Our automation team teaches robot hands by recording how operators pick up and turn small parts on one assembly line. We need a worn exoskeleton for the right hand that reads the hand's pose and sends it to a computer; it only measures and never drives the fingers.

1. Volume is 20 units a year, built and repaired in our own workshop.
2. For each finger it reports the sideways spread and one value for curl. For the thumb it reports the swing across the palm, the spread and the bend.
3. It follows the hand from flat and spread, through pointing, pinching and grasping, to a closed fist.
4. It resolves 0.1 degree and reads the whole hand at least 40 times a second.
5. The fingertips stay bare, so that the operator feels the part.
6. One size fits hands up to 85 mm wide, fingers up to 60 mm round and thumbs up to 68 mm round. Take knuckles 19 mm apart. From knuckle to middle joint is 45 mm on the index and ring fingers, 47 mm on the middle and 36 mm on the little finger.
7. It weighs no more than 125 g on the hand, and its drag at any finger stays under 0.5 N.
8. The host supplies 5 V, and the unit draws no more than 0.1 W. The host has a row of four pins at 2.54 mm pitch for supply, ground and two serial lines.
9. It withstands a 5 N sideways knock at any finger, a 20 N tug on whatever holds it to the hand, and a 20 N press, lift or snag on its electronics or cable.
10. It is used indoors, dry, at 10 to 35 °C, against sweating skin.
11. Any worn measuring element can be replaced at the bench, without scrapping the structure around it.

---

**1. Where the hinges can go**

A finger 60 mm round is 60/π = 19.1 mm thick, and the knuckles are 19 mm apart. Hinges in line with the knuckles would have to stand between the fingers, where there is no room. A glove with bend strips avoids hinges, but a glove that fits one hand is loose on another, and ordinary ones cover the fingertips.

I put an open linkage over the back of each finger. From a base on the hand come a spread axis, a bend axis, a free elbow and a free cuff on the middle segment. The fingertip stays bare, and the linkage adapts to finger length.

**2. Eleven angles, read at the axes**

Spread and curl for four fingers, plus three thumb axes, make eleven sensors. A second bend sensor per finger would separate knuckle from middle joint, but it would put weight and wires on the moving bars. The brief asks for one value of curl, so the elbow stays unsensed.

Each sensor is a 9 mm potentiometer, 10 kΩ, with 300° of travel and a splined 6 mm shaft. A magnetic encoder would need a separate bearing; here the potentiometer's bush is the bearing. The widest measured axis turns 205°.

**3. Bar lengths set by the hooked finger**

I take each knuckle as 14 to 18 mm ahead of its spread shaft and 31 to 33 mm below the shaft's end. The bend axis is 25.5 mm ahead and 7.5 mm below.

- With the knuckle at 90° and the middle joint at 20°, the middle finger's cuff hinge lies 95.5 mm from the bend axis. Bars of 49 and 46 mm reach only 95, so its second bar is 48 mm.
- Index and ring need 90.5 and 92.5 mm, and keep 46 mm.
- The little finger needs 79 mm; 49 + 38 = 87 mm is enough.
- The thumb has bars of 33 and 46 mm.

Straight bars have a limit. In a fist (90° and 100°) the index finger's second bar passes about 5 mm from the centre of the middle joint, inside the finger. At 50° and 55° it passes at 12 mm, and its face just clears. The middle finger's passes at 10 mm there, where a finger 60 mm round needs 9.5 + 2.1 = 11.6 mm, so it clears only to about 50° and 50°. A bowed bar would go further round, but a sideways knock would twist it as well as bend it. As drawn, the fist is lost, and the brief asks for it. Before release the second bars must be bowed clear of the middle joint after all and lengthened to lift the first bars off the knuckles, and the 23 mm cuffs made narrower than the 19 mm pitch, since folded fingers cannot spread to part them. The bowed bars' twist in a 5 N knock, and the room for strap tape between thick fingers, are then to be tested.

**4. Four yokes side by side**

The spread shafts stand 19 mm apart. The inner pair is 7 mm higher, because the arched base falls 6.4 mm between the inner and outer positions.

Each yoke is 16 mm wide. Its bend sensor stands out to 17.9 mm, which leaves 1.1 mm between parallel yokes. The sensor's body sits in the yoke and its shaft turns with the first bar, so no wire runs along a bar.

**5. Elbows without forks**

A fork needs three thicknesses in a 19 mm lane. Instead, two bosses lie side by side on a steel shoulder pin. It is pressed into one boss and runs in the other.

A 5 N side push at the cuff, on a 48 mm bar, is 240 N·mm at the elbow:

- pressed seat: 6 × 240/(2.5 × 3.9²) = 38 MPa;
- running hole: 6 × 240/(3.2 × 3.3²) = 41 MPa.

I allow printed PLA 60 MPa in bearing, 45 along its layers and 25 across them.

At full reach the same push would give the middle finger's first bar, if it were 4.2 mm square like the second, 5 × 92/10.0 = 46 MPa, just over my limit. The fingers' first bars are therefore 5 mm high at the same width: 5 × 92/(10.0 + 0.8 × 4.2²/6) = 37 MPa, which leaves some room for longer second bars.

**6. The thumb's own plane**

The thumb swings across the palm, so its first axis runs along the hand at the base's rear corner. A cranked arm carries a block beside the hand, and from there the chain repeats the fingers' yoke.

Glue alone should not hold these two sensors against the chain's moments. The root sensor drops between a ledge and a front wall. The spread sensor slides into a cage under the block, and a cable tie closes the front and grips the leads.

**7. Holding on to the hand**

Loop-tape straps 8 mm wide are sewn round one bar and drawn back round another; a hook tab closes anywhere along them. A 20 N tug therefore puts 40 N on a cuff's 3.4 mm bar. Simple beams give 11 MPa in the bar across the layers and 24 MPa in its prongs along them. Allowing for the corners, I take 15 and 30. The palm strap's 3.6 mm bars, loaded alike, come to 40 × 8.6/(8 × 4.6) = 9 MPa.

The base has a deep wing on the thumb's side only. The other end is short and flared, so that a broad hand still lies on the 2 mm foam pad.

**8. Electronics and leads**

A multiplexer passes the eight finger sensors to one controller input; the thumb's three have their own. The two 33 × 20 mm boards stack on a bracket behind the base's arch.

- Ten bits over 300° is 0.29°, too coarse. Sixteen samples add two bits: 0.07°.
- 11 × 16 conversions at 104 µs take 18 ms, so about 50 readings a second are possible.
- Eleven tracks draw 5.5 mA and the controller about 12 mA: 0.09 W at 5 V.

Every lead that crosses a joint is gripped on both sides of it, short of its solder. The tail's four leads are laced through holes in the controller board, which takes the pull.

**9. Making**

- One unit has 22 printed pieces in 11 shapes. At 20 units a year no mould pays, so all are filament-printed PLA, which suits a 35 °C room.
- Bars print flat. Yokes print on their flat top, so that neck and cheeks run along the layers. Cuffs print on end, for a smooth saddle.
- Hubs are broached to the 18-tooth spline with 0.04 mm play a side. Loose, that is 0.04/3 rad, or 0.8° of error, so a drop of low-strength locker takes it up.
- Pivot holes are drilled or reamed after printing.
- Pins are turned from stainless 303, against sweat.
- Straps and tabs are cut from tape, the pad from foam sheet. The two FR4 boards are etched and soldered.
- Sensors, headers, sockets, screws, ties and plug are bought.

**10. Assembly and service**

1. Solder leads to the base and block sensors; glue the four finger spread sensors and the root sensor into the base.
2. Put each first bar in its yoke and slide the bend sensor through its hub, both at mid-travel.
3. Pin on the second bar and the cuff, and sew on the cuff's strap and tab.
4. Slide the finger yokes on to their shafts. Slide the thumb chain, with its spread sensor, into its block, lay its leads in their groove, draw the tie, and fit the arm to the root shaft.
5. Lay the wires with slack for full spread and swing, and bind the thumb's supply leads to the base. Solder the leads to the bend sensors, the open multiplexer and the controller, plug on the controller and fit two M2 screws from below.
6. Add plug, pad and palm strap; record each channel at two known angles.

The glue is low-melt and the locker weak, so a worn sensor can be freed and drawn out of its hub. The thumb's spread sensor needs its tie cut.

**11. Check against the brief**

| Need | Verdict |
|---|---|
| 20 a year, own workshop | Met: no moulds |
| Spread, curl, three thumb angles | Met: eleven sensors |
| Flat hand to fist | **Missed** at the fist; flat, pinch, open grasp and pointing with the other fingers half closed are covered |
| 0.1°, 40 readings a second | 0.07° and about 50 calculated; to be tested for noise and rate |
| Bare fingertips | Met: finger cuffs on the middle segment, thumb cuff behind the nail |
| Hand sizes | Estimated to 95 mm wide, fingers 66 and thumb 76 mm round; to be tested |
| 125 g | Estimated 63 g PLA + 25 g sensors + 17 g rest = 105 g; to be weighed |
| Drag under 0.5 N | With 5 mN·m sensor friction and the elbow at 160°: 5/(49 × sin 160°) = 0.3 N at a finger; to be tested, thumb included |
| 5 V, 0.1 W, four pins | Estimated 0.09 W, with 12 mA for the controller; to be tested. The plug has four ways at 2.54 mm |
| 5 N knock | On paper the pins hold, and the middle finger's first bar reaches 37 MPa against 45 allowed. Sensor bushes, thumb arm and the yokes' 5 × 6 mm necks, which a knock on a folded finger twists with about 0.5 N·m, are to be tested |
| 20 N tug | 15 and 30 MPa, within limits; to be tested |
| 20 N on boards or cable | Estimated 14 MPa across the bracket's layers; to be tested |
| Indoors, sweat | To be tested: PLA and stainless pins suit it, but boards and sensor terminals are bare and must be lacquered before release |
| Replaceable sensors | To be tested: glue and locker must let go before the plastic does |

Weak spots, of which I accept all but the first and third:

- At full reach a 5 N side push puts about 0.5 N·m on the sensor's bush and plastic shaft. Whether they bear it is to be tested.
- One curl value cannot tell knuckle from middle joint; the computer must assume how they move together.
- Cuffs are 23 mm wide on a 19 mm pitch, so closed fingers stand about 3° apart.
- The elbows have no stops, and off the hand the linkages hang loose.

The changes due before release are not in the model yet: it still has straight second bars of the lengths in section 3, 23 mm cuffs, and bare boards and terminals.

design.py (build123d, millimetres) builds the pieces and their assembly, and ends with product, the parts list, where each made piece names the folder of its shop programs. Its other words: bodies: what moves as one, the first standing still; joins: how the copies of a body hold; joints: a tree, each at 0 in the pose drawn; flexible: thin and springy; cables: drawn only; order: each copy with the way it comes from, and how far; show: about six seconds of the product at work; stands: false if it is held, hung or bolted down; mounted: what a wall, door or bench holds; in_place: wound, tied or threaded where it sits; yearly: how many are made in a year; spec: the ratings, loads, sizes and flows of such a product; drives: what moves each axis. Part 1 of 2:

FILE: design.py
import cmath
import math

from build123d import *

# Hand frame: x toward the little finger, y toward the fingertips, z out of the back of the hand; z = 0 at the end of the index shaft.
WORN = Pos(0, 0, 50) * Rot(30, 45, 20)
LOW = (Align.CENTER, Align.CENTER, Align.MIN)
HIGH = (Align.CENTER, Align.CENTER, Align.MAX)
LEAD_IN = 0.3  # at the mouths of hub bores and upright pockets

# Sensor: 9 mm square potentiometer, RV09 pattern, with an 18-tooth 6 mm shaft; z = 0 on its front face, terminals toward +y.
POT_W, POT_HEEL, POT_TOE, POT_DEPTH = 9.8, 5.0, 6.5, 5.5
FRAME_T, FRAME_SKIRT = 0.35, 4.6
CLAW_W, CLAW_Y, CLAW_IN = 1.2, 2.9, 1.5
LUG_W, LUG_DEPTH = 2.2, 7.0
STUD_D, STUDS = 1.8, [(x, y) for x in (-3.6, 3.6) for y in (-3.8, 3.8)]
FOOT_D, FOOT_X, FOOT_YS, SEAT_DEPTH = 1.4, 3.8, (-4.25, 5.6), POT_DEPTH + FRAME_T
BUSH_D, BUSH_H = 8.2, 1.9
SHAFT_D, SHAFT_ROOT_D, SHAFT_L, SHAFT_TEETH = 6.0, 5.4, 10.0, 18
COLLAR_D, COLLAR_Z = 7.0, 2.5
TERMINAL_PITCH, TERMINAL_W, TERMINAL_T, TERMINAL_TIP = 2.5, 1.0, 0.3, 2.0
POCKET_PLAY = 0.15  # a side
POT_L = POT_HEEL + POT_TOE + TERMINAL_T
POCKET_W, POCKET_L = POT_W + 2 * POCKET_PLAY, POT_L + 2 * POCKET_PLAY
SPLINE_PLAY = 0.04  # a side: each hub is broached to the 18-tooth 6 mm knob spline and slides on without force
WIRE_D, WIRE_PINCH = 1.2, 1.1  # a lead, and the height left to it under a tie

# Base
SPREAD_PITCH, INNER_RISE = 19.0, 7.0
SPREAD_SHAFTS = [((n - 1.5) * SPREAD_PITCH, 0, INNER_RISE * (n in (1, 2))) for n in range(4)]
BASE_FRONT, BASE_REAR, BASE_EDGE = 10.5, -10.0, 1.4
ARCH_R, ARCH_TOP = 60.0, -1.0
UNDER_R, UNDER_TOP, UNDER_HALF = 55.0, -13.5, 31.0
WING_X, WING_INNER, WING_KNEE, WING_TIP, WING_LOW, WAIST_X = 46.5, 39.0, -32.0, 44.8, -39.2, 35.5
FLARE_ANGLE, FLARE_END, FLARE_BAR, PRONG_R = 18, 44.5, (42.0, -21.6), 1.5  # the little finger's end is short and flared, so that a hand of any breadth lies on the pad
FLANK_X, WING_HEEL_Z, WING_REAR, WING_SWEEP, WING_LEAN, WAIST_R = 45.5, -23.0, -2.2, 25, 11, 10.0
PALM_BAR, PALM_BAR_D, PALM_SLOT, PALM_Y = (-41.0, -37.0), 3.6, 2.7, 4.2
HUB_ROOM_D, NECK_ROOM = 12.4, 6.6
CHANNEL_W, MOUTH_W, GALLERY_HALF, GALLERY_FRONT, GALLERY_H = 7.4, 13.0, 26.0, -3.6, 4.4  # wire ways under the arch
ROOT = Pos(-25.3, -31, -9.4) * Rot(0, 0, 22) * Rot(-6, 0, 0)  # end of the thumb root shaft, y along it into the base
ROOT_ROLL, CORNER_X, CORNER_REAR, CORNER_LOW = -40, -19.5, -30.0, -19.5
ROOT_BACK, ROOT_RISE = 4.5, 3.5  # the ledge behind the root sensor
ROOT_WALL, ROOT_PLAY = 2.1, 0.1  # floor, side walls and the front wall under its bush
TIE_LUG_W, TIE_LUG_H, TIE_LUG_END, TIE_LUG_BAR = 2 * WIRE_D, 5.0, 7.8, 2.0  # beside the root sensor; the thumb's supply leads are bound to it
CORD_T, CORD_W, CORD_Z = 0.6, 2.4, 4.8
# The boards lie on a bracket that runs from the thumb's corner, round a window for the leads, to a rib on the other side
# A press, lift or snag of 20 N on the boards or the tail puts 14 MPa across its layers, where PLA bears 25.
BRACKET = [(-22, -14), (-22, -21), (-16, -27), (-3, -30.5), (16, -30), (24, -24), (24, -7), (14.5, -7), (14.5, -10), (16.5, -13), (16.5, -21), (-14.5, -23.8), (-17, -18.5), (-19.5, -14)]
BRACKET_T, BRACKET_DROP, BRACKET_R, BRACKET_EDGE, BRACKET_HEEL, BOARD_ROOM = 5.6, 2.0, 1.5, 0.8, -2.4, 0.6
SCREW_GRIP, SCREW_HOLE, HEAD_HOLE = 2.2, 2.4, 4.2  # for ISO 4762 M2 from the palm's side
PAD_T, PAD_W, PAD_START, PAD_RUN = 2.0, 19.0, 36, 19.0
FLAP_START, FLAP_RUN, FLAP_CORNERS = 24, 7.0, [(-24, -18), (-8, -26), (3, -26), (27, -20)]  # the pad runs on under the leads and the bracket, and stops short of the screws

# Yoke: origin at the end of the spread shaft, y along the finger
HUB_D, HUB_H = 11.0, SHAFT_L - COLLAR_Z
NECK_W, NECK_H, NECK_R, NECK_END, NECK_BLEND = 5.0, 6.0, 1.8, 10.2, 1.8
FORK_W, FORK_H, FORK_REAR, FORK_FRONT = 16.0, 15.0, 16.5, 33.5
SLOT_REAR, SLOT_LEFT, SLOT_RIGHT, SLOT_R = 18.6, -1.9, 4.2, 1.2
BEND_Y, BEND_Z, BEND_FACE = 25.5, -FORK_H / 2, -2.9
WINDOW_L, TIP_HOLE_D, YOKE_EDGE = 8.6, 6.5, 0.9
LEAD_NOTCH_W, LEAD_NOTCH_DEPTH = 8.0, 1.5

# Bars: x along the pivots, y along the bar
BAR, BAR_R, BAR_HUB_D = 4.2, 1.3, 10.4
FIRST_HS = {"finger": 5.0, "thumb": BAR}  # a side push of 5 N at full reach puts 37 MPa along the layers of a finger's first bar, where PLA bears 45
BOSS_D, DOME_BOSS, FREE_BOSS, DOME_R, SINK_RIM_R, SIDE_PLAY = 6.6, 5.8, 4.4, 2.0, 0.7, 0.2
FIRST_L, THUMB_FIRST_L, SECOND_L, MIDDLE_SECOND_L, LITTLE_SECOND_L = 49.0, 33.0, 46.0, 48.0, 38.0
BAR_X, BAR_STEP, THUMB_STEP = BEND_FACE + COLLAR_Z + BAR / 2, BAR + SIDE_PLAY, DOME_BOSS + SIDE_PLAY + FREE_BOSS - BAR

# Pivot pin: its diamond-knurled tip bites into the domed boss; its shoulder stops there and leaves the other boss free
PIVOT_HOLE, PIN_HOLE, PIN_HOLE_DEPTH, SINK_D, SINK_DEPTH = 3.2, 2.5, 4.4, 4.5, 0.9
PIN_HEAD_D, PIN_HEAD_H, JOURNAL_D, TIP_D, TIP_L = 4.2, 0.7, PIVOT_HOLE - 0.04, PIN_HOLE + 0.02, 4.2
DRILL_POINT, TIP_CHAMFER, PIN_LEAD, PIVOT_LEAD, END_FLOAT = 0.3 * PIN_HOLE, 0.3, 0.1, 0.2, 0.1
JOURNAL_L = SIDE_PLAY + FREE_BOSS - SINK_DEPTH + END_FLOAT

# Cuffs: origin on the hinge, between the two bosses; the thumb's is wider
# A tug of 20 N at a strap is 40 N on its bar: 15 MPa across the layers, where PLA bears 25, and 30 along them in the prongs, where it bears 45.
SADDLE_RS, SADDLE_T, SADDLE_L, SADDLE_HALF, SADDLE_EDGE, SKIN = {"finger": 16.0, "thumb": 18.5}, 3.0, 12.4, 35, 0.6, 7.6
SADDLE_XS = {"finger": BAR_STEP / 2 - BAR_X, "thumb": 1.0}
CUFF_BAR_ANGLE, CUFF_BAR_D, CUFF_BAR_ROOT, CUFF_SLOT, CUFF_SLOT_R = math.radians(30), 3.4, 0.3, 1.5, 0.9  # under the strap
CUFF_BARS = {kind: ((r + SADDLE_T / 2) * math.sin(CUFF_BAR_ANGLE), (r + SADDLE_T / 2) * math.cos(CUFF_BAR_ANGLE) - SKIN - r) for kind, r in SADDLE_RS.items()}

# Straps of loop tape, loops outward: one end is sewn round its bar; the other is drawn back round the second bar, and a hook tab on it closes anywhere on the strap.
# They close on fingers to 66 mm round, thumbs to 76 and hands to 95 mm wide
STRAP_W, STRAP_T, STRAP_SLOT, STRAP_GAP, SEWN_LAP, TAB_T = 8.0, 1.0, 8.6, 0.02, 25, 0.5
TAB_LS, PALM_TAIL = {"finger": 15.0, "thumb": 18.0, "palm": 30.0}, 40.0
# Bar diameter; the bars of the sewn and the free end; centre and radius of each lower bend
STRAPS = {kind: (CUFF_BAR_D, (-CUFF_BARS[kind][0], CUFF_BARS[kind][1]), CUFF_BARS[kind], [bend]) for kind, bend in (("finger", ((0, -15.6), 8.2)), ("thumb", ((0, -17.1), 9.6)))}
STRAPS["palm"] = (PALM_BAR_D, PALM_BAR, FLARE_BAR, [((-21, -43), 10.0), ((33, -41), 12.0)])  # under the palm

# Thumb arm: block, crank and eye are placed from the end of the root shaft, y along it, z along the thumb's spread shaft
ARM, ARM_DEPTH, ARM_R, ARM_HUB_H, CRANK = 5.6, 10.0, 1.0, 6.5, (-7.0, 17.5)
BLOCK = Pos(-35, 1, 32) * Rot(0, 0, 19)  # end of the thumb's spread shaft
BLOCK_W, BLOCK_REAR, BLOCK_FRONT, BLOCK_TOP, BLOCK_LOW = 16.0, -8.4, 7.2, 3.2, -13.0
BLOCK_WINDOW, BLOCK_MOUTH, WINDOW_PLAY = 12.0, 14.2, 0.5
# The spread sensor slides from the front into a cage under the block. Roof, floor and walls take the chain's moments; the cable tie shuts the front
CAGE_LEFT, CAGE_RIGHT, CAGE_REAR, CAGE_R, CAGE_FLOOR, BLOCK_STEP = -BLOCK_W / 2 - WIRE_PINCH, 7.0, -6.6, 0.8, 2.8, -9.6
CAGE_SEAT, CAGE_WAY, CAGE_GROOVE, CAGE_WINDOW = -SHAFT_L - SEAT_DEPTH - ROOT_PLAY, 5.2, 3.8, (6.0, 7.0)
KNEE_X, KNEE_D, ARM_BLEND = 21.5, 8.0, 1.5
EYE, EYE_WAY, EYE_D, EYE_WALL, EYE_L = (-13, 1.8, 19), (4, -3, -1), 3.6, 1.2, 3.5  # holds the wires under the knee
TIE_W, TIE_T, TIE_HEAD, TIE_HEAD_H = 2.5, 1.0, 4.8, 4.2
TIE_TAIL, TAIL_DROP = [(8.3, -7.5), (9.2, -2), (9.8, 4), (12.2, 13.3), (16.6, 23.2), (20.4, 27.4), (23, 28.2)], 2.3

# Boards: origin under the middle of the lower one
STACK = Pos(0.7, -25.8, -8) * Rot(0, 0, 5) * Rot(-20, -3, 0)
BOARD_L, BOARD_W, BOARD_T, BOARD_R, PITCH = 33.0, 20.0, 1.6, 0.5, 2.54
BOARD_GAP, NUT_D, HEADER_PIN_D, SOCKET_D, SOCKET_RIM_D, SOCKET_L = 3.0, 4.4, 0.5, 1.1, 1.4, 3.6  # the controller plugs into sockets and lifts off
UPPER_Z = BOARD_T + BOARD_GAP
PIN_DRILL, WIRE_DRILL, SCREW_DRILL, SOCKET_DRILL, LACE_DRILL = 1.0, 0.8, 2.2, 1.15, 1.3
ROW_Y, END_X = 8.6, 6 * PITCH
FRONT_ROW = [(k * PITCH, ROW_Y) for k in range(-5, 7)]
REAR_ROW = [(k * PITCH, -ROW_Y) for k in range(-5, 7)]
SERIAL_ROW = [(-END_X, (k - 2.5) * PITCH) for k in range(6)]
HEADERS = [REAR_ROW[2:5], [(END_X, k * PITCH) for k in (-1, 0, 1)]]
TAIL_LACES = [SERIAL_ROW[3], SERIAL_ROW[2], REAR_ROW[1], REAR_ROW[0]]  # 5 V, ground, receive, send
TAIL_PADS = [SERIAL_ROW[5], SERIAL_ROW[0]] + [(x, y + 4.5) for x, y in TAIL_LACES[2:]]  # each lead is laced down through its hole and up into its pad, so that the board takes the pull
THUMB_PADS = [FRONT_ROW[k] for k in (3, 2, 1, 5, 10)]  # 5 V, swing, ground, spread, bend
THUMB_LACES = FRONT_ROW[7:9]  # the spread and bend wipers cross the thumb's swing, and are laced like the tail
LACE_HOLES, LACE_LOOP = TAIL_LACES + THUMB_LACES, 2.3
SCREWS = [(0.0, -0.6), (10.0, -0.6)]  # the second lies beside the tail's sleeve
FINGER_PADS = [[(x + (k - 1.5) * 1.4, 4.6 + 2.2 * ((k + (x < 0)) % 2)) for k in range(4)] for x in (-12.8, -7.2, 7.2, 12.8)]  # fed from below, through the bracket's window, and soldered from above
SLEEVE_W, SLEEVE_T, SLEEVE_L = 3.6, 0.5, 12.0
SLEEVE = STACK * Pos(12, -6.6, UPPER_Z + BOARD_T + SLEEVE_W / 2) * Rot(0, 0, -28) * Rot(0, 90, 0)
PLUG = STACK * Pos(30.5, -29, 5.5) * Rot(0, 0, 165) * Rot(-90, 0, 0) * Rot(0, 0, -20)
PLUG_L = 14.0

# Pose of index, middle, ring, little finger and thumb: spread, bend, angle between the bars, pitch of the cuff
POSE = [(20, 28, 82, -20), (7, 21, 95, -20), (-6, 4, 104, -45), (-24, -10, 80, -70), (14, 70, 63, -10)]
SWING, CUFF_SWING = -82, 114
SPREAD_RANGES = [(-5, 40), (-15, 27), (-26, 15), (-45, 5), (-30, 30)]  # 0 is straight ahead
BEND_DOWN, BEND_UP = -90, 115  # a knuckle bent 90 degrees, and 45 back; a straight finger asks 43
# The elbows have no stops, so a pull at a cuff runs along the bars; off the hand they turn until the cuff meets the linkage.
ELBOW_RANGES = [(22, 346), (21, 346), (31, 346), (33, 348), (19, 310)]
FINGERS = ["index", "middle", "ring", "little", "thumb"]


def pocket_outline(place, wider=0.0):
    """A sensor's outline with play, square to its shaft."""
    with BuildSketch(Plane(place)) as outline:
        with Locations((0, (POT_L / 2 - POT_HEEL))):
            Rectangle(POCKET_W + 2 * wider, POCKET_L + 2 * wider)
    return outline.sketch


def spline_corners(play=0.0):
    """The knob spline: teeth with 45 degree flanks and narrow lands."""
    tooth = ((SHAFT_D, -0.1), (SHAFT_D, 0.1), (SHAFT_ROOT_D, 0.4), (SHAFT_ROOT_D, 0.6))
    corners = [cmath.rect(d / 2 + play, (k + share) * math.tau / SHAFT_TEETH) for k in range(SHAFT_TEETH) for d, share in tooth]
    return [(p.real, p.imag) for p in corners]


def splined_bore(shaft):
    """The bore of a hub that seats on the collar of the shaft placed so, with its lead-in."""
    with BuildPart() as bore:
        with BuildSketch(Plane(shaft).offset(COLLAR_Z)):
            Polygon(spline_corners(SPLINE_PLAY), align=None)
        extrude(amount=HUB_H)
        with Locations(shaft * Pos(0, 0, COLLAR_Z)):
            Cone(SHAFT_D / 2 + LEAD_IN / 2, SHAFT_ROOT_D / 2 - LEAD_IN / 2, 2 * LEAD_IN, align=LOW)
    return bore.part


def boss_outline(flat, y, side, holds_pin):
    """Half section of a pivot boss at y, which runs from its flat face toward side."""
    length = DOME_BOSS if holds_pin else FREE_BOSS
    with BuildSketch() as outline:
        with Locations((flat + side * length / 2, y + BOSS_D / 4)):
            Rectangle(length, BOSS_D / 2)
        fillet(outline.vertices().group_by(Axis.Y)[-1].sort_by(Axis.X)[-1 if side > 0 else 0], DOME_R if holds_pin else SINK_RIM_R)
    return outline.sketch


def hole_outline(flat, y, side, holds_pin):
    """Half section of that boss's hole: blind for the pin's tip, or the running hole with a sink for the pin's head."""
    if holds_pin:
        r = PIN_HOLE / 2
        corners = [(0, r + PIN_LEAD), (PIN_LEAD, r), (PIN_HOLE_DEPTH, r), (PIN_HOLE_DEPTH + DRILL_POINT, 0)]
    else:
        r, floor = PIVOT_HOLE / 2, FREE_BOSS - SINK_DEPTH
        corners = [(0, r), (floor - PIVOT_LEAD, r), (floor, r + PIVOT_LEAD), (floor, SINK_D / 2), (FREE_BOSS, SINK_D / 2), (FREE_BOSS, 0)]
    with BuildSketch() as outline:
        Polygon([(flat + side * depth, y + radius) for depth, radius in [(0, 0), *corners]], align=None)
    return outline.sketch


SPREAD_POTS = [Pos(*at) * Pos(0, 0, -SHAFT_L) * Rot(0, 0, 180) for at in SPREAD_SHAFTS]
CORNER = ROOT * Rot(0, ROOT_ROLL, 0)
ROOT_POT = CORNER * Plane(origin=(0, SHAFT_L, 0), x_dir=(0, 0, -1), z_dir=(0, -1, 0)).location
BEND_POT = Plane(origin=(BEND_FACE, BEND_Y, BEND_Z), x_dir=(0, 0, -1), z_dir=(1, 0, 0)).location
BLOCK_POT = Pos(0, 0, -SHAFT_L) * Rot(0, 0, 90)
TIE_LUG = ROOT_POT * Pos(0, POCKET_L - POT_HEEL - POCKET_PLAY + TIE_LUG_W / 2, 0)
# Each shaft in its link, with its slot along the link
YOKE_SHAFT = Pos(0, 0, -SHAFT_L)
BAR_SHAFT = Plane(origin=(-BAR / 2 - COLLAR_Z, 0, 0), x_dir=(0, 0, -1), z_dir=(1, 0, 0)).location
ARM_SHAFT = BLOCK.inverse() * Plane(origin=(0, SHAFT_L, 0), x_dir=(1, 0, 0), z_dir=(0, -1, 0)).location


def arch(x, radius, top):
    """Height of an arch at x."""
    return top - radius + math.sqrt(radius ** 2 - x ** 2)


def board_bracket():
    """Its underside keeps above the arch and rises toward the wrist; a shoulder stiffens it at each end of the boards."""
    with BuildPart() as bracket:
        with BuildSketch() as plan:
            Polygon(BRACKET, align=None)
            fillet([v for v in plan.vertices() if v.Y < BRACKET[0][1] - 1], BRACKET_R)
        extrude(amount=WING_LOW)
        split(bisect_by=Plane(STACK).offset(-BRACKET_T), keep=Keep.TOP)
        fillet(bracket.faces().sort_by(Axis(STACK))[0].edges(), BRACKET_EDGE)
        split(bisect_by=Plane(STACK * Pos(0, BRACKET_HEEL, -BRACKET_T) * Rot(-35, 0, 0)), keep=Keep.TOP)
        with BuildSketch(Plane.XZ):
            with Locations((0, ARCH_TOP - ARCH_R)):
                Circle(ARCH_R - BRACKET_DROP)
            with Locations(Pos(0, UNDER_TOP - UNDER_R) * Rot(0, 0, -FLARE_ANGLE)):
                Circle(UNDER_R, mode=Mode.SUBTRACT)
                Rectangle(UNDER_R, UNDER_R, align=Align.MIN, mode=Mode.SUBTRACT)
        extrude(amount=2 * BOARD_W, mode=Mode.INTERSECT)
        # The boards' seat, the low shoulder on the thumb's side, and a groove for the tails of the sockets
        with BuildSketch(Plane(STACK)):
            RectangleRounded(BOARD_L + 2 * BOARD_ROOM, BOARD_W + 2 * BOARD_ROOM, BOARD_R + BOARD_ROOM)
        extrude(amount=BOARD_W, mode=Mode.SUBTRACT)
        with Locations(STACK * Pos(0, 0, BOARD_T)):
            Box(BOARD_L, 2 * BOARD_W, BOARD_W, align=(Align.MAX, Align.CENTER, Align.MIN), mode=Mode.SUBTRACT)
        with BuildSketch(Plane(STACK)):
            SlotCenterPoint(HEADERS[1][2], HEADERS[1][0], SOCKET_D + BOARD_ROOM)
        extrude(amount=UPPER_Z - PITCH - SOCKET_L - LEAD_IN, mode=Mode.SUBTRACT)
    return bracket.part


def make_base():
    wing_top, under_end, flare = arch(WING_X, ARCH_R, ARCH_TOP), arch(UNDER_HALF, UNDER_R, UNDER_TOP), math.radians(FLARE_ANGLE)
    flare_x, end_top = UNDER_R * math.sin(flare), arch(FLARE_END, ARCH_R, ARCH_TOP)
    flare_z = arch(flare_x, UNDER_R, UNDER_TOP)
    end_low = flare_z - (FLARE_END - flare_x) * math.tan(flare)
    with BuildPart() as base:
        # The arch, with the thumb's wing and the flared end
        with BuildSketch(Plane.XZ.offset(-BASE_FRONT)) as profile:
            with BuildLine():
                ThreePointArc((-WING_X, wing_top), (0, ARCH_TOP), (FLARE_END, end_top))
                under = ThreePointArc((-UNDER_HALF, under_end), (0, UNDER_TOP), (flare_x, flare_z))
                TangentArc((-UNDER_HALF, under_end), (-WING_INNER, WING_LOW), tangent=-(under % 0))
                Polyline((-WING_INNER, WING_LOW), (-WING_TIP, WING_LOW), (-WING_X, WING_KNEE), (-WING_X, wing_top))
                Polyline((flare_x, flare_z), (FLARE_END, end_low), (FLARE_END, end_top))
            make_face()
            fillet([v for v in profile.vertices() if abs(v.Y - WING_LOW) < 0.01 or abs(v.Y - end_low) < 0.01], PRONG_R)
        extrude(amount=BASE_FRONT - CORNER_REAR)
        # The wing's flank sweeps back to the waist and leans out toward its tip; the other end loses its rear corner
        sweep_back = math.tan(math.radians(WING_SWEEP))
        waist, far = BASE_FRONT - (FLANK_X - WAIST_X) / sweep_back, 2 * BASE_FRONT + 20
        with BuildSketch(Plane.XY.offset(wing_top)) as plan:
            flank = WAIST_X + (far - waist) * sweep_back
            Polygon((-flank, far), (-WAIST_X, waist), (-WAIST_X, -50), (flank, -50), (flank, far), align=None)
            fillet(plan.vertices().sort_by_distance((-WAIST_X, waist))[0], WAIST_R)
        extrude(amount=30, dir=(0, math.tan(math.radians(WING_LEAN)) / sweep_back, 1), both=True, mode=Mode.INTERSECT)
        with BuildSketch(Plane.YZ):
            Polygon((WING_REAR, WING_LOW), (BASE_REAR, WING_HEEL_Z), (CORNER_REAR, CORNER_LOW), (CORNER_REAR, WING_LOW), align=None)
        extrude(amount=-WING_X, mode=Mode.SUBTRACT)
        with BuildSketch():
            Polygon((WAIST_X, BASE_REAR), (FLARE_END, BASE_REAR), (FLARE_END, WING_REAR), align=None)
        extrude(amount=WING_LOW, mode=Mode.SUBTRACT)
        # Only the thumb's corner runs on toward the wrist; it ends square to the root shaft
        with Locations((CORNER_X, BASE_REAR, 0)):
            Box(2 * WING_X, -CORNER_REAR, -WING_LOW, align=(Align.MIN, Align.MAX, Align.MAX), mode=Mode.SUBTRACT)
        with Locations(CORNER * Pos(0, SHAFT_L - ROOT_WALL, 0)):
            Box(40, 20, 40, align=(Align.CENTER, Align.MAX, Align.CENTER), mode=Mode.SUBTRACT)
        crown = base.faces().filter_by(GeomType.CYLINDER).sort_by(SortBy.AREA)[-1]
        fillet(crown.edges(), BASE_EDGE)
        # A slot and a bar for the strap at each end; the slot lies above the wing's bar, and inside the other
        for (x, z), turn in ((PALM_BAR, 0), (FLARE_BAR, -90)):
            with Locations(Pos(x, PALM_Y, z) * Rot(0, turn, 0)):
                with Locations((0, 0, PALM_BAR_D / 2 + PALM_SLOT)):
                    Box(14, STRAP_SLOT, 10, align=HIGH, mode=Mode.SUBTRACT)
                Cylinder(PALM_BAR_D / 2, STRAP_SLOT + 1, rotation=(90, 0, 0))
        add(board_bracket())
        # Wire gallery under the rear edge
        with BuildSketch(Plane.XZ.offset(-GALLERY_FRONT)):
            with Locations((0, UNDER_TOP - UNDER_R)):
                Circle(UNDER_R + GALLERY_H)
            Rectangle(2 * GALLERY_HALF, 60, mode=Mode.INTERSECT)
            Rectangle(CHANNEL_W, 60, mode=Mode.SUBTRACT)
        extrude(amount=GALLERY_FRONT - BASE_REAR + 4, mode=Mode.SUBTRACT)
        # Spread sensors: pocket, room for the hub and neck, relief for the lugs, wire channel and its mouth
        for at, pot in zip(SPREAD_SHAFTS, SPREAD_POTS):
            seat = pot * Pos(0, 0, -SEAT_DEPTH)
            extrude(pocket_outline(seat), amount=20, mode=Mode.SUBTRACT)
            loft([pocket_outline(pot * Pos(0, 0, z), wider) for z, wider in ((-1.5 - LEAD_IN, 0), (-1.5, LEAD_IN), (SHAFT_L, LEAD_IN))], ruled=True, mode=Mode.SUBTRACT)
            with Locations(Pos(*at) * Pos(0, 0, -HUB_H - 0.6)):
                Cylinder(HUB_ROOM_D / 2, 10, align=LOW, mode=Mode.SUBTRACT)
            with Locations(Pos(*at) * Pos(0, 0, -NECK_ROOM)):
                Box(HUB_ROOM_D, BASE_FRONT + 1, 10, align=(Align.CENTER, Align.MIN, Align.MIN), mode=Mode.SUBTRACT)
            with Locations(seat):
                Box(POCKET_W, LUG_W + 1, LUG_DEPTH - SEAT_DEPTH + 0.8, align=HIGH, mode=Mode.SUBTRACT)
                with Locations((0, 0.2 - BASE_REAR, 0)):
                    Box(CHANNEL_W, 25, 15, align=(Align.CENTER, Align.MAX, Align.MAX), mode=Mode.SUBTRACT)
                with Locations((0, -POT_HEEL - 2, 0)):
                    Box(MOUTH_W if at[2] == 0 else CHANNEL_W + 2, 5, 15, align=(Align.CENTER, Align.MAX, Align.MAX), mode=Mode.SUBTRACT)
        # Root sensor: it slides down between the ledge and the front wall, which take the thumb chain's moments; only its upper side is open
        floor, back, toe = POCKET_W / 2, -SEAT_DEPTH - ROOT_PLAY, POCKET_L - POT_HEEL - POCKET_PLAY
        with Locations(ROOT_POT * Pos(floor + ROOT_WALL, toe + ROOT_WALL, ROOT_WALL)):
            Box(floor + ROOT_WALL, POCKET_L + ROOT_WALL, ROOT_WALL - back, align=Align.MAX)
        with BuildSketch(Plane(ROOT_POT * Pos(0, 0, back))):
            with Locations((-ROOT_RISE, toe)):
                RectangleRounded(ROOT_RISE + floor + ROOT_WALL, POCKET_L, BASE_EDGE, align=(Align.MIN, Align.MAX))
        with BuildSketch(Plane(ROOT_POT * Pos(0, 0, back - ROOT_BACK))):
            with Locations((-ROOT_RISE / 3, toe)):
                RectangleRounded(ROOT_RISE / 3 + floor, POCKET_L - ROOT_WALL, BASE_EDGE, align=(Align.MIN, Align.MAX))
        loft(ruled=True)
        with Locations(ROOT_POT * Pos(floor, 0, back)):
            with Locations((0, toe, 0)):
                Box(20, POCKET_L, ROOT_PLAY - back, align=(Align.MAX, Align.MAX, Align.MIN), mode=Mode.SUBTRACT)
            Box(20, LUG_W + 0.6, LUG_DEPTH - SEAT_DEPTH + 0.2, align=(Align.MAX, Align.CENTER, Align.MAX), mode=Mode.SUBTRACT)
            with Locations((-1.4, toe, 0)):
                Box(20, 2 * ROOT_WALL, POT_DEPTH / 2 + 0.8, align=(Align.MAX, Align.MIN, Align.MIN), mode=Mode.SUBTRACT)
        with BuildSketch(Plane(ROOT_POT)):
            SlotCenterPoint((-5, 0), (0, 0), BUSH_D + 2 * POCKET_PLAY)
        extrude(amount=ROOT_WALL, mode=Mode.SUBTRACT)
        # The lug for the thumb's supply leads runs on from the pocket's wall; the cord passes through its slot
        with BuildSketch(Plane(TIE_LUG * Rot(90, 0, 0))) as lug:
            Rectangle(TIE_LUG_H, TIE_LUG_END, align=Align.MIN)
            fillet(lug.vertices().group_by(Axis.Y)[-1], ARM_R)
            with Locations((TIE_LUG_BAR, CORD_Z)):
                Rectangle(2 * CORD_T, CORD_W + 2 * LEAD_IN, align=(Align.MIN, Align.CENTER), mode=Mode.SUBTRACT)
        extrude(amount=TIE_LUG_W / 2, both=True)
        # The boards' screws, sunk in the bracket
        with Locations([STACK * Pos(*at) for at in SCREWS]):
            Cylinder(SCREW_HOLE / 2, SCREW_GRIP, align=HIGH, mode=Mode.SUBTRACT)
            with Locations((0, 0, -SCREW_GRIP)):
                Cylinder(HEAD_HOLE / 2, BRACKET_T, align=HIGH, mode=Mode.SUBTRACT)
    return base.part


def make_yoke():
    with BuildPart() as yoke:
        # Fork, shoulders that blend into the round neck, and hub
        with Locations((0, FORK_REAR, 0)):
            Box(FORK_W, FORK_FRONT - FORK_REAR, FORK_H, align=(Align.CENTER, Align.MIN, Align.MAX))
        chamfer(yoke.edges().filter_by(Axis.X).group_by(Axis.Y)[-1], 1.2)
        fillet([e for e in yoke.edges() if abs(e.center().X) > FORK_W / 2 - 0.01 and e.center().Y > FORK_REAR + 1], YOKE_EDGE)
        for k in range(9):
            y = NECK_END - NECK_BLEND + k * (FORK_REAR - NECK_END + NECK_BLEND) / 8
            share = (y - NECK_END + max(NECK_END + NECK_BLEND - y, 0) ** 2 / (4 * NECK_BLEND)) / (FORK_REAR - NECK_END)
            with BuildSketch(Plane.XZ.offset(-y)):
                RectangleRounded(NECK_W + share * (FORK_W - NECK_W), NECK_H, NECK_R + share * (YOKE_EDGE - NECK_R), align=(Align.CENTER, Align.MAX))
        loft()
        with BuildSketch(Plane.XZ):
            RectangleRounded(NECK_W, NECK_H, NECK_R, align=(Align.CENTER, Align.MAX))
        extrude(amount=NECK_BLEND - NECK_END)
        with BuildSketch(Plane.XZ) as hub:
            Rectangle(HUB_D / 2, HUB_H, align=(Align.MIN, Align.MAX))
            fillet(hub.vertices().group_by(Axis.X)[-1], 1.1)
        revolve(axis=Axis.Z)
        add(splined_bore(YOKE_SHAFT), mode=Mode.SUBTRACT)
        # The fork; the bend sensor seats on two ledges in the thick cheek
        with BuildSketch():
            with Locations((SLOT_LEFT, SLOT_REAR)):
                RectangleRounded(SLOT_RIGHT - SLOT_LEFT, FORK_FRONT, SLOT_R, align=Align.MIN)
        extrude(amount=-FORK_H, mode=Mode.SUBTRACT)
        chamfer([e for e in yoke.edges().filter_by(Axis.Z).group_by(Axis.Y)[-1] if SLOT_LEFT - 0.01 < e.center().X < SLOT_RIGHT + 0.01], LEAD_IN)
        mouth = -FORK_W / 2 - BEND_FACE
        loft([pocket_outline(BEND_POT * Pos(0, 0, z), wider) for z, wider in ((0, 0), (mouth + LEAD_IN, 0), (mouth, LEAD_IN))], ruled=True, mode=Mode.SUBTRACT)
        with Locations(BEND_POT):
            Box(POCKET_W, WINDOW_L, 2, align=LOW, mode=Mode.SUBTRACT)
            Cylinder(TIP_HOLE_D / 2, SHAFT_L + 0.15, align=LOW, mode=Mode.SUBTRACT)  # takes the shaft's end
            # The leads leave through a notch in the pocket's rear wall
            with Locations((0, 0, mouth)):
                Box(LEAD_NOTCH_W, BEND_Y - NECK_END, 2 * LEAD_NOTCH_DEPTH, align=(Align.CENTER, Align.MAX, Align.CENTER), mode=Mode.SUBTRACT)
    return yoke.part


# Pivot bosses: flat face, the way from it, and whether it holds the pin. On the thumb both pins come from the outer side, and the cuff's lug lies there too.
FIRST_BOSSES = {"finger": (-BAR / 2, 1, False), "thumb": (BAR / 2 - DOME_BOSS, 1, True)}
SECOND_BOSSES = {"finger": [(BAR / 2, -1, True)] * 2, "thumb": [(FREE_BOSS - BAR / 2, -1, False), (-BAR / 2, 1, True)]}
LUG_BOSS = (SIDE_PLAY / 2, 1, False)


def first_bar(length, kind):
    elbow, (flat, side, holds_pin) = Axis((0, length, 0), (1, 0, 0)), FIRST_BOSSES[kind]
    with BuildPart() as bar:
        with BuildSketch(Plane.XZ):
            RectangleRounded(BAR, FIRST_HS[kind], BAR_R)
        extrude(amount=-length)
        Cylinder(BAR_HUB_D / 2, BAR, rotation=(0, 90, 0))
        add(splined_bore(BAR_SHAFT), mode=Mode.SUBTRACT)
        revolve(boss_outline(flat, length, side, holds_pin), elbow)
        revolve(hole_outline(flat, length, side, holds_pin), elbow, mode=Mode.SUBTRACT)
    return bar.part


def make_first_bar():
    return first_bar(FIRST_L, "finger")


def make_thumb_first_bar():
    return first_bar(THUMB_FIRST_L, "thumb")


def second_bar(length, kind):
    with BuildPart() as bar:
        with BuildSketch(Plane.XZ):
            RectangleRounded(BAR, BAR, BAR_R)
        extrude(amount=-length)
        for y, (flat, side, holds_pin) in zip((0, length), SECOND_BOSSES[kind]):
            pivot = Axis((0, y, 0), (1, 0, 0))
            revolve(boss_outline(flat, y, side, holds_pin), pivot)
            revolve(hole_outline(flat, y, side, holds_pin), pivot, mode=Mode.SUBTRACT)
    return bar.part


def make_second_bar():
    return second_bar(SECOND_L, "finger")


def make_middle_second_bar():
    return second_bar(MIDDLE_SECOND_L, "finger")


def make_little_second_bar():
    return second_bar(LITTLE_SECOND_L, "finger")


def make_thumb_second_bar():
    return second_bar(SECOND_L, "thumb")


def saddle(kind):
    radius, middle_x, (bar_x, bar_z), (flat, outward, holds_pin) = SADDLE_RS[kind], SADDLE_XS[kind], CUFF_BARS[kind], LUG_BOSS
    lug_x = flat + FREE_BOSS / 2
    with BuildPart() as cuff:
        with BuildSketch(Plane.XZ):
            with BuildLine():
                middle = CenterArc((middle_x, -SKIN - radius), radius + SADDLE_T / 2, 90 - SADDLE_HALF, 2 * SADDLE_HALF)
            SlotArc(middle, SADDLE_T)
        extrude(amount=SADDLE_L / 2, both=True)
        fillet(cuff.edges().filter_by(Plane.XZ), SADDLE_EDGE)
        # At each side a slot with round corners, and between its two prongs a bar for the strap, filleted at both roots
        for side in (-1, 1):
            with BuildSketch(Plane.XY.offset(bar_z)):
                with Locations((middle_x + side * (bar_x - CUFF_BAR_D / 2 - CUFF_SLOT + 5), 0)):
                    RectangleRounded(10, STRAP_SLOT, CUFF_SLOT_R)
            extrude(amount=5, both=True, mode=Mode.SUBTRACT)
            with BuildSketch(Plane.XY.offset(bar_z)):
                with Locations((middle_x + side * bar_x, 0)):
                    RectangleRounded(CUFF_BAR_D + 2 * CUFF_BAR_ROOT, STRAP_SLOT + 2 * SADDLE_EDGE, SADDLE_EDGE - 0.1)
                    with Locations((CUFF_BAR_D / 2, 0)):
                        RectangleRounded(CUFF_BAR_D, STRAP_SLOT, CUFF_BAR_ROOT, align=(Align.MIN, Align.CENTER), mode=Mode.SUBTRACT)
                    Rectangle(SADDLE_L, SADDLE_L, align=(Align.MIN, Align.CENTER), mode=Mode.INTERSECT)
            revolve(axis=Axis((middle_x + side * bar_x, 0, bar_z), (0, 1, 0)))
        # The lug is as wide as its boss, and stands on a foot that spreads into the saddle
        with BuildSketch(Plane.XY.offset(-BOSS_D / 2 - 0.4)):
            with Locations((lug_x, 0)):
                RectangleRounded(FREE_BOSS, BOSS_D - 0.4, 1.2)
        with BuildSketch(Plane.XY.offset(SADDLE_T / 2 - SKIN)):
            with Locations((lug_x - 1.2, 0)):
                RectangleRounded(FREE_BOSS + 3, BOSS_D + 3, 2.4)
        loft()
        with BuildSketch(Plane.XY):
            with Locations((lug_x, 0)):
                RectangleRounded(FREE_BOSS, BOSS_D - 0.4, 1.2)
        extrude(amount=-BOSS_D / 2 - 0.4)
        revolve(boss_outline(flat, 0, outward, holds_pin), Axis.X)
        revolve(hole_outline(flat, 0, outward, holds_pin), Axis.X, mode=Mode.SUBTRACT)
    return cuff.part


def make_cuff():
    return saddle("finger")


def make_thumb_cuff():
    return saddle("thumb")


def cage_outline(front, wider=0.0):
    """The cage under the thumb's block, seen along the spread shaft."""
    with BuildSketch() as outline:
        with Locations((CAGE_LEFT - wider, CAGE_REAR - wider)):
            Rectangle(CAGE_RIGHT - CAGE_LEFT + 2 * wider, front - CAGE_REAR + 2 * wider, align=Align.MIN)
        fillet(outline.vertices().group_by(Axis.Y)[0], CAGE_R + wider)
        if wider:
            fillet(outline.vertices().group_by(Axis.Y)[-1], wider)
    return outline.sketch


def make_thumb_arm():
    """Origin at the end of the thumb's spread shaft, square to the block."""
    root = BLOCK.inverse()
    knee, bend, hub = Vector(KNEE_X, BLOCK_REAR + ARM / 2, BLOCK_TOP - KNEE_D / 2), (root * Pos(CRANK[0], ARM_HUB_H / 2, CRANK[1])).position, (root * Pos(0, ARM_HUB_H / 2, 0)).position
    shaft, along, reach = Axis(root.position, Plane(root).y_dir), (knee - bend).normalized(), (knee - bend).length
    with BuildPart() as arm:
        # The block, and the arm that runs on along its rear edge
        with BuildSketch(Plane.XY.offset(BLOCK_TOP)) as plan:
            Polygon((-BLOCK_W / 2, BLOCK_REAR), (KNEE_X, BLOCK_REAR), (KNEE_X, BLOCK_REAR + ARM), (BLOCK_W / 2, BLOCK_REAR + ARM),
                    (BLOCK_W / 2, BLOCK_FRONT), (-BLOCK_W / 2, BLOCK_FRONT), align=None)
            fillet(plan.vertices().sort_by_distance((BLOCK_W / 2, BLOCK_REAR + ARM))[0], ARM_BLEND)
        extrude(amount=BLOCK_LOW - BLOCK_TOP)
        with Locations((BLOCK_W / 2, 0, BLOCK_TOP - ARM_DEPTH)):
            Box(KNEE_X, 20, 20, align=(Align.MIN, Align.CENTER, Align.MAX), mode=Mode.SUBTRACT)
        outer = [*arm.faces().sort_by(Axis.Z)[-1].edges(), *arm.faces().sort_by(Axis.Y)[0].edges()]
        fillet([e for e in outer if e.center().Z > BLOCK_LOW + 0.1 and e.center().Y < BLOCK_FRONT - 0.1], ARM_R - 0.2)
        with Locations((0, CAGE_REAR, BLOCK_STEP)):
            Box(BLOCK_W + 1, 10, 10, align=(Align.CENTER, Align.MAX, Align.MAX), mode=Mode.SUBTRACT)
        # The cage, with a groove across its front for the tie and one down its side for the leads that the tie holds
        with BuildSketch(Plane.XY.offset(CAGE_SEAT - CAGE_FLOOR)):
            add(cage_outline(BLOCK_FRONT))
        cage = extrude(amount=-HUB_H - WINDOW_PLAY - CAGE_SEAT + CAGE_FLOOR, mode=Mode.PRIVATE)
        add(cage.fillet(CAGE_R - 0.1, [e for e in cage.faces().sort_by(Axis.Z)[0].edges() if e.center().Y < BLOCK_FRONT - 0.1]))
        with Locations((0, POT_W / 2, BLOCK_LOW)):
            Box(2 * BLOCK_W, BLOCK_FRONT, TIE_W + 0.1, align=(Align.CENTER, Align.MIN, Align.MAX), mode=Mode.SUBTRACT)
        with Locations((-BLOCK_W / 2, 0, 0)):
            Box(2 * WIRE_D, CAGE_GROOVE, 2 * BLOCK_W + 8, align=(Align.MAX, Align.CENTER, Align.MAX), mode=Mode.SUBTRACT)
        # The window for the yoke's hub, flared at the front
        with BuildSketch(Plane.XY.offset(WINDOW_PLAY)):
            Polygon((-BLOCK_WINDOW / 2, BLOCK_REAR - 1), (BLOCK_WINDOW / 2, BLOCK_REAR - 1), (BLOCK_WINDOW / 2, 3), (BLOCK_MOUTH / 2, BLOCK_FRONT),
                    (-BLOCK_MOUTH / 2, BLOCK_FRONT), (-BLOCK_WINDOW / 2, 3), align=None)
        extrude(amount=-HUB_H - 2 * WINDOW_PLAY, mode=Mode.SUBTRACT)
        # The sensor's pocket and the slot for its bush; the floor is grooved for its lugs, and open for its leads and the soldering iron
        heel, toe, rear = POT_HEEL + POCKET_PLAY, POT_HEEL + POCKET_PLAY - POCKET_L, -POCKET_W / 2
        with BuildSketch(Plane.XY.offset(CAGE_SEAT)):
            Polygon((toe, rear), (heel, rear), (heel, BLOCK_FRONT - LEAD_IN), (heel + LEAD_IN, BLOCK_FRONT), (toe - LEAD_IN, BLOCK_FRONT), (toe, BLOCK_FRONT - LEAD_IN), align=None)
        extrude(amount=-SHAFT_L - CAGE_SEAT, mode=Mode.SUBTRACT)
        for z, d in ((-SHAFT_L, BUSH_D), (-HUB_H - WINDOW_PLAY, COLLAR_D)):
            with BuildSketch(Plane.XY.offset(z)):
                SlotCenterPoint((0, BLOCK_FRONT), (0, 0), d + 2 * POCKET_PLAY)
        loft(ruled=True, mode=Mode.SUBTRACT)
        with Locations((0, rear, CAGE_SEAT)):
            Box(LUG_W + 2 * LEAD_IN, BLOCK_W, LUG_DEPTH - SEAT_DEPTH + ROOT_PLAY, align=(Align.CENTER, Align.MIN, Align.MAX), mode=Mode.SUBTRACT)
        with BuildSketch(Plane.XY.offset(CAGE_SEAT)):
            Rectangle(2 * BLOCK_W, CAGE_WAY)
            with Locations((LUG_W / 2 + LEAD_IN, 0)):
                Rectangle(*CAGE_WINDOW, align=(Align.MAX, Align.CENTER))
        extrude(amount=-CAGE_FLOOR, mode=Mode.SUBTRACT)
        # Hub, first reach and the thick knee
        with BuildSketch(Plane(root)) as ring:
            Rectangle(HUB_D / 2, ARM_HUB_H, align=Align.MIN)
            fillet(ring.vertices().group_by(Axis.X)[-1], ARM_R)
            Rectangle(BUSH_D / 2, HUB_H, align=Align.MIN)
        revolve(axis=shaft)
        with BuildSketch(Plane(hub, x_dir=shaft.direction, z_dir=bend - hub)):
            RectangleRounded(ARM, ARM - 0.4, ARM_R / 2)
        extrude(amount=(bend - hub).length + 2)
        crank = Plane(bend, x_dir=along.cross(shaft.direction), z_dir=along)
        with BuildSketch(crank.offset(-1)):
            RectangleRounded(ARM + 0.4, ARM + 0.4, ARM_R + 0.6)
        for step in (0.4 * reach, reach):
            with BuildSketch(crank.offset(step)):
                RectangleRounded(KNEE_D - 0.6, KNEE_D - 0.6, KNEE_D / 2 - 1.2)
        loft(ruled=True)
        with Locations(knee):
            Sphere(KNEE_D / 2 + 0.1)
        with Locations(root * Plane(EYE, z_dir=EYE_WAY).location):
            Cylinder(EYE_D / 2 + EYE_WALL, EYE_L)
            Cylinder(EYE_D / 2, 3 * EYE_L, mode=Mode.SUBTRACT)
        add(splined_bore(ARM_SHAFT), mode=Mode.SUBTRACT)
    return arm.part


def make_pivot_pin():
    # The knurl's crests stand 0.1 proud of the tip and are not drawn
    with BuildPart() as pin:
        Cylinder(TIP_D / 2, TIP_L, align=HIGH)
        Cylinder(JOURNAL_D / 2, JOURNAL_L, align=LOW)
        with Locations((0, 0, JOURNAL_L)):
            Cylinder(PIN_HEAD_D / 2, PIN_HEAD_H, align=LOW)
        chamfer(pin.edges().sort_by(Axis.Z)[0], TIP_CHAMFER)
    return pin.part


def strap_path(kind):
    """A strap's middle line from its sewn end: start, heading, and steps of a bend (radius, degrees to the left) and a straight run."""
    bar_d, sewn_bar, free_bar, bends = STRAPS[kind]
    eye, (first, first_r), (last, last_r) = (bar_d + STRAP_T) / 2 + 0.05, bends[0], bends[-1]
    outer = last_r + STRAP_T + TAB_T + 2 * STRAP_GAP
    # The circles that it runs round; a negative radius turns right
    circles = [(first, -first_r - STRAP_T - STRAP_GAP), (sewn_bar, -eye), *bends, (free_bar, -eye), (last, -outer)]
    headings, runs = [], []
    for (a, ra), (b, rb) in zip(circles, circles[1:]):
        span, slope = cmath.polar(complex(*b) - complex(*a))
        headings.append(math.degrees(slope - math.asin((rb - ra) / span)))
        runs.append(math.sqrt(span ** 2 - (rb - ra) ** 2))
    past, tail = (0, PALM_TAIL) if kind == "palm" else (math.degrees(TAB_LS[kind] / 2 / tab_radius(kind)), 0)
    headings = [headings[0] + SEWN_LAP, *headings, 180 - past]
    steps = [(abs(r), (after - before) % math.copysign(360, r), run) for (_, r), before, after, run in zip(circles, headings, headings[1:], [*runs, tail])]
    start = complex(*first) + cmath.rect(-circles[0][1], math.radians(headings[0] + 90))
    return (start.real, start.imag), headings[0], steps


def tab_radius(kind):
    return STRAPS[kind][3][-1][1] + (STRAP_T + TAB_T) / 2 + STRAP_GAP


def tab_path(kind):
    """A hook tab lies between its strap and the free end, to which it is sewn."""
    (x, z), radius, length = STRAPS[kind][3][-1][0], tab_radius(kind), TAB_LS[kind]
    if kind == "palm":
        return (x - PALM_TAIL, z - radius), 0, [(0, 0, length)]
    half = length / 2 / radius
    return (x - radius * math.sin(half), z - radius * math.cos(half)), -math.degrees(half), [(radius, 2 * math.degrees(half), 0)]


def pad_path(angle=PAD_START, run=PAD_RUN):
    radius, start = UNDER_R - PAD_T / 2, math.radians(angle)
    return (-radius * math.sin(start), radius * math.cos(start) - UNDER_R), angle, [(radius, -angle - FLARE_ANGLE, run)]


def strip(path, thickness, width):
    """Tape or foam laid along a path."""
    start, first_heading, steps = path
    with BuildPart() as band:
        with BuildSketch(Plane.XZ):
            with BuildLine():
                starts, ends = [], []
                for left in (-thickness / 2, thickness / 2):
                    heading = first_heading
                    at = Vector(start) + Vector(0, left).rotate(Axis.Z, heading)
                    starts.append(at)
                    for radius, turn, run in steps:
                        if turn:
                            at = JernArc(at, Vector(1, 0).rotate(Axis.Z, heading), radius - left * math.copysign(1, turn), turn) @ 1
                            heading += turn
                        if run:
                            at = PolarLine(at, run, heading) @ 1
                    ends.append(at)
                Line(*starts)
                Line(*ends)
            make_face()
        extrude(amount=width / 2, both=True)
    return band.part


def make_finger_strap():
    return strip(strap_path("finger"), STRAP_T, STRAP_W)


def make_thumb_strap():
    return strip(strap_path("thumb"), STRAP_T, STRAP_W)


def make_palm_strap():
    return strip(strap_path("palm"), STRAP_T, STRAP_W)


def make_finger_hook_tab():
    return strip(tab_path("finger"), TAB_T, STRAP_W)


def make_thumb_hook_tab():
    return strip(tab_path("thumb"), TAB_T, STRAP_W)


def make_palm_hook_tab():
    return strip(tab_path("palm"), TAB_T, STRAP_W)


def make_pad():
    with BuildPart() as pad:
        add(strip(pad_path(FLAP_START, FLAP_RUN), PAD_T, 3 * PAD_W))
        with BuildSketch():
            Polygon(*FLAP_CORNERS, (FLAP_CORNERS[-1][0], 0), (FLAP_CORNERS[0][0], 0), align=None)
        extrude(amount=WING_LOW, mode=Mode.INTERSECT)
        add(strip(pad_path(), PAD_T, PAD_W))
    return pad.part


def board(holes):
    with BuildPart() as plate:
        with BuildSketch():
            RectangleRounded(BOARD_L, BOARD_W, BOARD_R)
            for places, drill in holes:
                with Locations(places):
                    Circle(drill / 2, mode=Mode.SUBTRACT)
        extrude(amount=BOARD_T)
    return plate.part


def make_controller_board():
    return board([([at for at in FRONT_ROW + REAR_ROW + SERIAL_ROW + HEADERS[1] + TAIL_PADS[2:] if at not in LACE_HOLES], PIN_DRILL), (LACE_HOLES, LACE_DRILL)])


def make_multiplexer_board():
    return board([([at for at in REAR_ROW if at not in HEADERS[0]], PIN_DRILL), (sum(HEADERS, []), SOCKET_DRILL), (sum(FINGER_PADS, []), WIRE_DRILL), (SCREWS, SCREW_DRILL)])

def make_sensor_body():
    with BuildPart() as body:
        with Locations((0, -POT_HEEL, -FRAME_T)):
            Box(POT_W - 2 * FRAME_T, POT_HEEL + POT_TOE, POT_DEPTH - FRAME_T, align=(Align.CENTER, Align.MIN, Align.MAX))
        with Locations([(side * FOOT_X, y, -POT_DEPTH) for side in (-1, 1) for y in FOOT_YS]):
            Cylinder(FOOT_D / 2, SEAT_DEPTH - POT_DEPTH, align=HIGH)
        with Locations(STUDS):
            Cylinder(STUD_D / 2, FRAME_T, align=HIGH)
        Cylinder(SHAFT_D / 2 + 0.03, POT_DEPTH - 1.5, align=HIGH, mode=Mode.SUBTRACT)
    return body.part


def make_sensor_frame():
    """The steel cover with its bush, four claws, and the two mounting lugs, folded down to pinch the leads against its back."""
    with BuildPart() as frame:
        Box(POT_W, 2 * POT_HEEL, FRAME_SKIRT, align=HIGH)
        with Locations((0, -CLAW_Y), (0, CLAW_Y)):
            Box(POT_W, CLAW_W, SEAT_DEPTH, align=HIGH)
            with Locations((0, 0, -1)):
                Box(POT_W - 2 * CLAW_IN, CLAW_W, POT_DEPTH, align=HIGH, mode=Mode.SUBTRACT)
        with BuildSketch(Plane.XZ) as lugs:
            Rectangle(POT_W, LUG_DEPTH, align=(Align.CENTER, Align.MAX))
            fillet(lugs.vertices().group_by(Axis.Y)[0], 1.2)
            with Locations((0, -FRAME_T)):
                RectangleRounded(POT_W - 2 * FRAME_T, LUG_DEPTH - 2 * FRAME_T, 1.2 - FRAME_T, align=(Align.CENTER, Align.MAX), mode=Mode.SUBTRACT)
            with Locations((0, -LUG_DEPTH)):
                Rectangle(0.5, 2, mode=Mode.SUBTRACT)
        extrude(amount=LUG_W / 2, both=True)
        with Locations((0, 0, -FRAME_T)):
            Box(POT_W - 2 * FRAME_T, 2 * POT_HEEL, POT_DEPTH - FRAME_T, align=HIGH, mode=Mode.SUBTRACT)
        with Locations(STUDS):
            Cylinder(STUD_D / 2, FRAME_T, align=HIGH, mode=Mode.SUBTRACT)
        Cone(BUSH_D / 2, COLLAR_D / 2, BUSH_H, align=LOW)
        Cylinder(SHAFT_D / 2 + 0.03, 2 * BUSH_H, mode=Mode.SUBTRACT)
    return frame.part


def make_sensor_terminal():
    """One of three, folded over the sensor's back."""
    with BuildPart() as terminal:
        with BuildSketch(Plane.YZ):
            Polygon((TERMINAL_TIP, -POT_DEPTH), (TERMINAL_TIP, -POT_DEPTH - TERMINAL_T), (POT_TOE + TERMINAL_T, -POT_DEPTH - TERMINAL_T),
                    (POT_TOE + TERMINAL_T, -POT_DEPTH / 2), (POT_TOE, -POT_DEPTH / 2), (POT_TOE, -POT_DEPTH), align=None)
        extrude(amount=TERMINAL_W / 2, both=True)
    return terminal.part


def make_sensor_shaft():
    end = (SHAFT_D - SHAFT_ROOT_D) / 2 + 0.1
    with BuildPart() as shaft:
        with BuildSketch(Plane.XY.offset(COLLAR_Z)):
            Polygon(spline_corners(), align=None)
        extrude(amount=SHAFT_L - COLLAR_Z - end)
        with Locations((0, 0, SHAFT_L)):
            Cylinder(SHAFT_ROOT_D / 2 - 0.05, end, align=HIGH)
            Box(0.9, SHAFT_D - 1.6, 1.5, align=HIGH, mode=Mode.SUBTRACT)
        with Locations((0, 0, COLLAR_Z)):
            Cylinder(SHAFT_D / 2, COLLAR_Z + POT_DEPTH - 1.55, align=HIGH)
            Cylinder(COLLAR_D / 2, COLLAR_Z - BUSH_H - 0.05, align=HIGH)
    return shaft.part


def make_header():
    """Three turned pins at 2.54 mm; z = 0 under the controller."""
    with BuildPart() as header:
        with GridLocations(PITCH, 0, 3, 1):
            Box(PITCH, PITCH, PITCH, align=HIGH)
            with Locations((0, 0, BOARD_T + 1)):
                Cylinder(HEADER_PIN_D / 2, BOARD_T + 1 + PITCH + SOCKET_L - 0.6, align=HIGH)
    return header.part


def make_socket():
    """A pin receptacle, whose rim stands on the lower board at z = 0; its contact clip is drawn as the bore."""
    rim = BOARD_GAP - PITCH
    with BuildPart() as socket:
        Cylinder(SOCKET_RIM_D / 2, rim, align=LOW)
        with Locations((0, 0, rim)):
            Cylinder(SOCKET_D / 2, SOCKET_L, align=HIGH)
            Cylinder(HEADER_PIN_D / 2, SOCKET_L - 0.3, align=HIGH, mode=Mode.SUBTRACT)
    return socket.part


def make_screw():
    """ISO 4762 M2 x 6."""
    with BuildPart() as screw:
        Cylinder(1, 6, align=HIGH)
        Cylinder(1.9, 2, align=LOW)
        with BuildSketch(Plane.XY.offset(2)):
            RegularPolygon(0.75, 6, major_radius=False)
        extrude(amount=-1, mode=Mode.SUBTRACT)
    return screw.part


def make_nut():
    """A surface-mount M2 spacer, soldered under the controller."""
    with BuildPart() as nut:
        Cylinder(NUT_D / 2, BOARD_GAP, align=LOW)
        Cylinder(1, BOARD_GAP, align=LOW, mode=Mode.SUBTRACT)
    return nut.part


def make_cable_tie():
    """Drawn tight round the cage, the thumb's spread sensor and the leads from the yoke; its uncut tail turns over and lies flat, below the yoke's sweep."""
    with BuildPart() as tie:
        extrude(cage_outline(POT_W / 2, TIE_T), amount=-TIE_W)
        with BuildSketch(Plane.XY.offset(-TAIL_DROP)):
            with BuildLine():
                Spline(TIE_TAIL)
            trace(line_width=TIE_W)
        extrude(amount=-TIE_T)
        with Locations((CAGE_RIGHT - TIE_T, CAGE_REAR - TIE_HEAD / 2 + CAGE_R, 0)):
            head = Box(TIE_HEAD, TIE_HEAD, TIE_HEAD_H, align=HIGH, mode=Mode.PRIVATE)
        add(head.fillet(TIE_T * 0.8, head.edges()))
        extrude(cage_outline(POT_W / 2), amount=-TIE_HEAD_H, mode=Mode.SUBTRACT)
    return tie.part


def make_lead_tie():
    """Four turns of cord bind the thumb's supply leads to their lug; they are drawn as one band."""
    with BuildPart() as tie:
        with BuildSketch():
            with Locations(((TIE_LUG_BAR - WIRE_PINCH) / 2, 0)):
                RectangleRounded(TIE_LUG_BAR + WIRE_PINCH + 2 * CORD_T, TIE_LUG_W + 2 * CORD_T, CORD_T)
                Rectangle(TIE_LUG_BAR + WIRE_PINCH, TIE_LUG_W, mode=Mode.SUBTRACT)
        extrude(amount=CORD_W / 2, both=True)
    return tie.part


def make_sleeve():
    """Shrunk onto the four tail leads and glued to the board, it keeps them together and flat."""
    with BuildPart() as sleeve:
        with BuildSketch():
            RectangleRounded(SLEEVE_W, SLEEVE_W, WIRE_D / 2 + SLEEVE_T)
            RectangleRounded(SLEEVE_W - 2 * SLEEVE_T, SLEEVE_W - 2 * SLEEVE_T, WIRE_D / 2, mode=Mode.SUBTRACT)
        extrude(amount=SLEEVE_L)
    return sleeve.part


def make_plug():
    """A four-way socket housing for 0.64 mm pins at 2.54 mm; the wires enter at z = 0."""
    with BuildPart() as plug:
        Box(4 * PITCH, PITCH, PLUG_L, align=LOW)
        with Locations((PITCH, -PITCH / 2, PLUG_L)):
            Box(1, 1.2, PLUG_L / 2, align=HIGH)  # the key
        with GridLocations(PITCH, 0, 4, 1):
            Box(1.7, 1.7, 3, align=LOW, mode=Mode.SUBTRACT)
            with Locations((0, 0, PLUG_L)):
                Box(1, 1, 6, align=HIGH, mode=Mode.SUBTRACT)
            with Locations((0, PITCH / 2, PLUG_L / 2)):
                Box(1.4, 0.8, 2.5, mode=Mode.SUBTRACT)
    return plug.part


# The chains, link by link
ARM_AT = WORN * ROOT * Rot(0, SWING, 0)
BLOCK_AT = ARM_AT * BLOCK
STACK_AT = WORN * STACK
FIRST_LS = [FIRST_L] * 4 + [THUMB_FIRST_L]
SECOND_LS = [SECOND_L, MIDDLE_SECOND_L, SECOND_L, LITTLE_SECOND_L, SECOND_L]
YOKES = [seat * Rot(0, 0, pose[0]) for seat, pose in zip([WORN * Pos(*at) for at in SPREAD_SHAFTS] + [BLOCK_AT], POSE)]
FIRSTS = [at * Pos(BAR_X, BEND_Y, BEND_Z) * Rot(pose[1], 0, 0) for at, pose in zip(YOKES, POSE)]
SECONDS = [at * Pos(-step, length, 0) * Rot(pose[2] - 180, 0, 0) for at, step, length, pose in zip(FIRSTS, [BAR_STEP] * 4 + [THUMB_STEP], FIRST_LS, POSE)]
WRISTS = [at * Pos(0, length, 0) * Rot(pose[3] + 180 - pose[1] - pose[2], 0, 0) for at, length, pose in zip(SECONDS, SECOND_LS, POSE)]
WRISTS[4] *= Rot(0, 0, 180)
CUFFS = [at * Pos(BAR_STEP / 2, 0, 0) for at in WRISTS]
LOOPS = [at * Pos(SADDLE_XS[kind], 0, 0) * Rot(0, 0, 180) for at, kind in zip(CUFFS, ["finger"] * 4 + ["thumb"])]
PALM_AT = WORN * Pos(0, PALM_Y, 0)
ELBOWS = SECONDS[:4] + [SECONDS[4] * Pos(FREE_BOSS + SIDE_PLAY, 0, 0) * Rot(0, 0, 180)]
PINS = [at * Pos(BAR / 2, 0, 0) * Rot(0, 90, 0) for at in ELBOWS + WRISTS]
# Sensors 1 to 4 spread the fingers, 5 the thumb; 6 to 10 bend them; 11 is the thumb's root.
POTS = [WORN * at for at in SPREAD_POTS] + [BLOCK_AT * BLOCK_POT] + [at * BEND_POT for at in YOKES] + [WORN * ROOT_POT]
SHAFTS = [at * YOKE_SHAFT for at in YOKES] + [at * BAR_SHAFT for at in FIRSTS] + [BLOCK_AT * ARM_SHAFT]
SHAFTS[4] *= Rot(0, 0, 4 * 360 / SHAFT_TEETH)  # its case lies across the block, so the hub goes on four teeth round
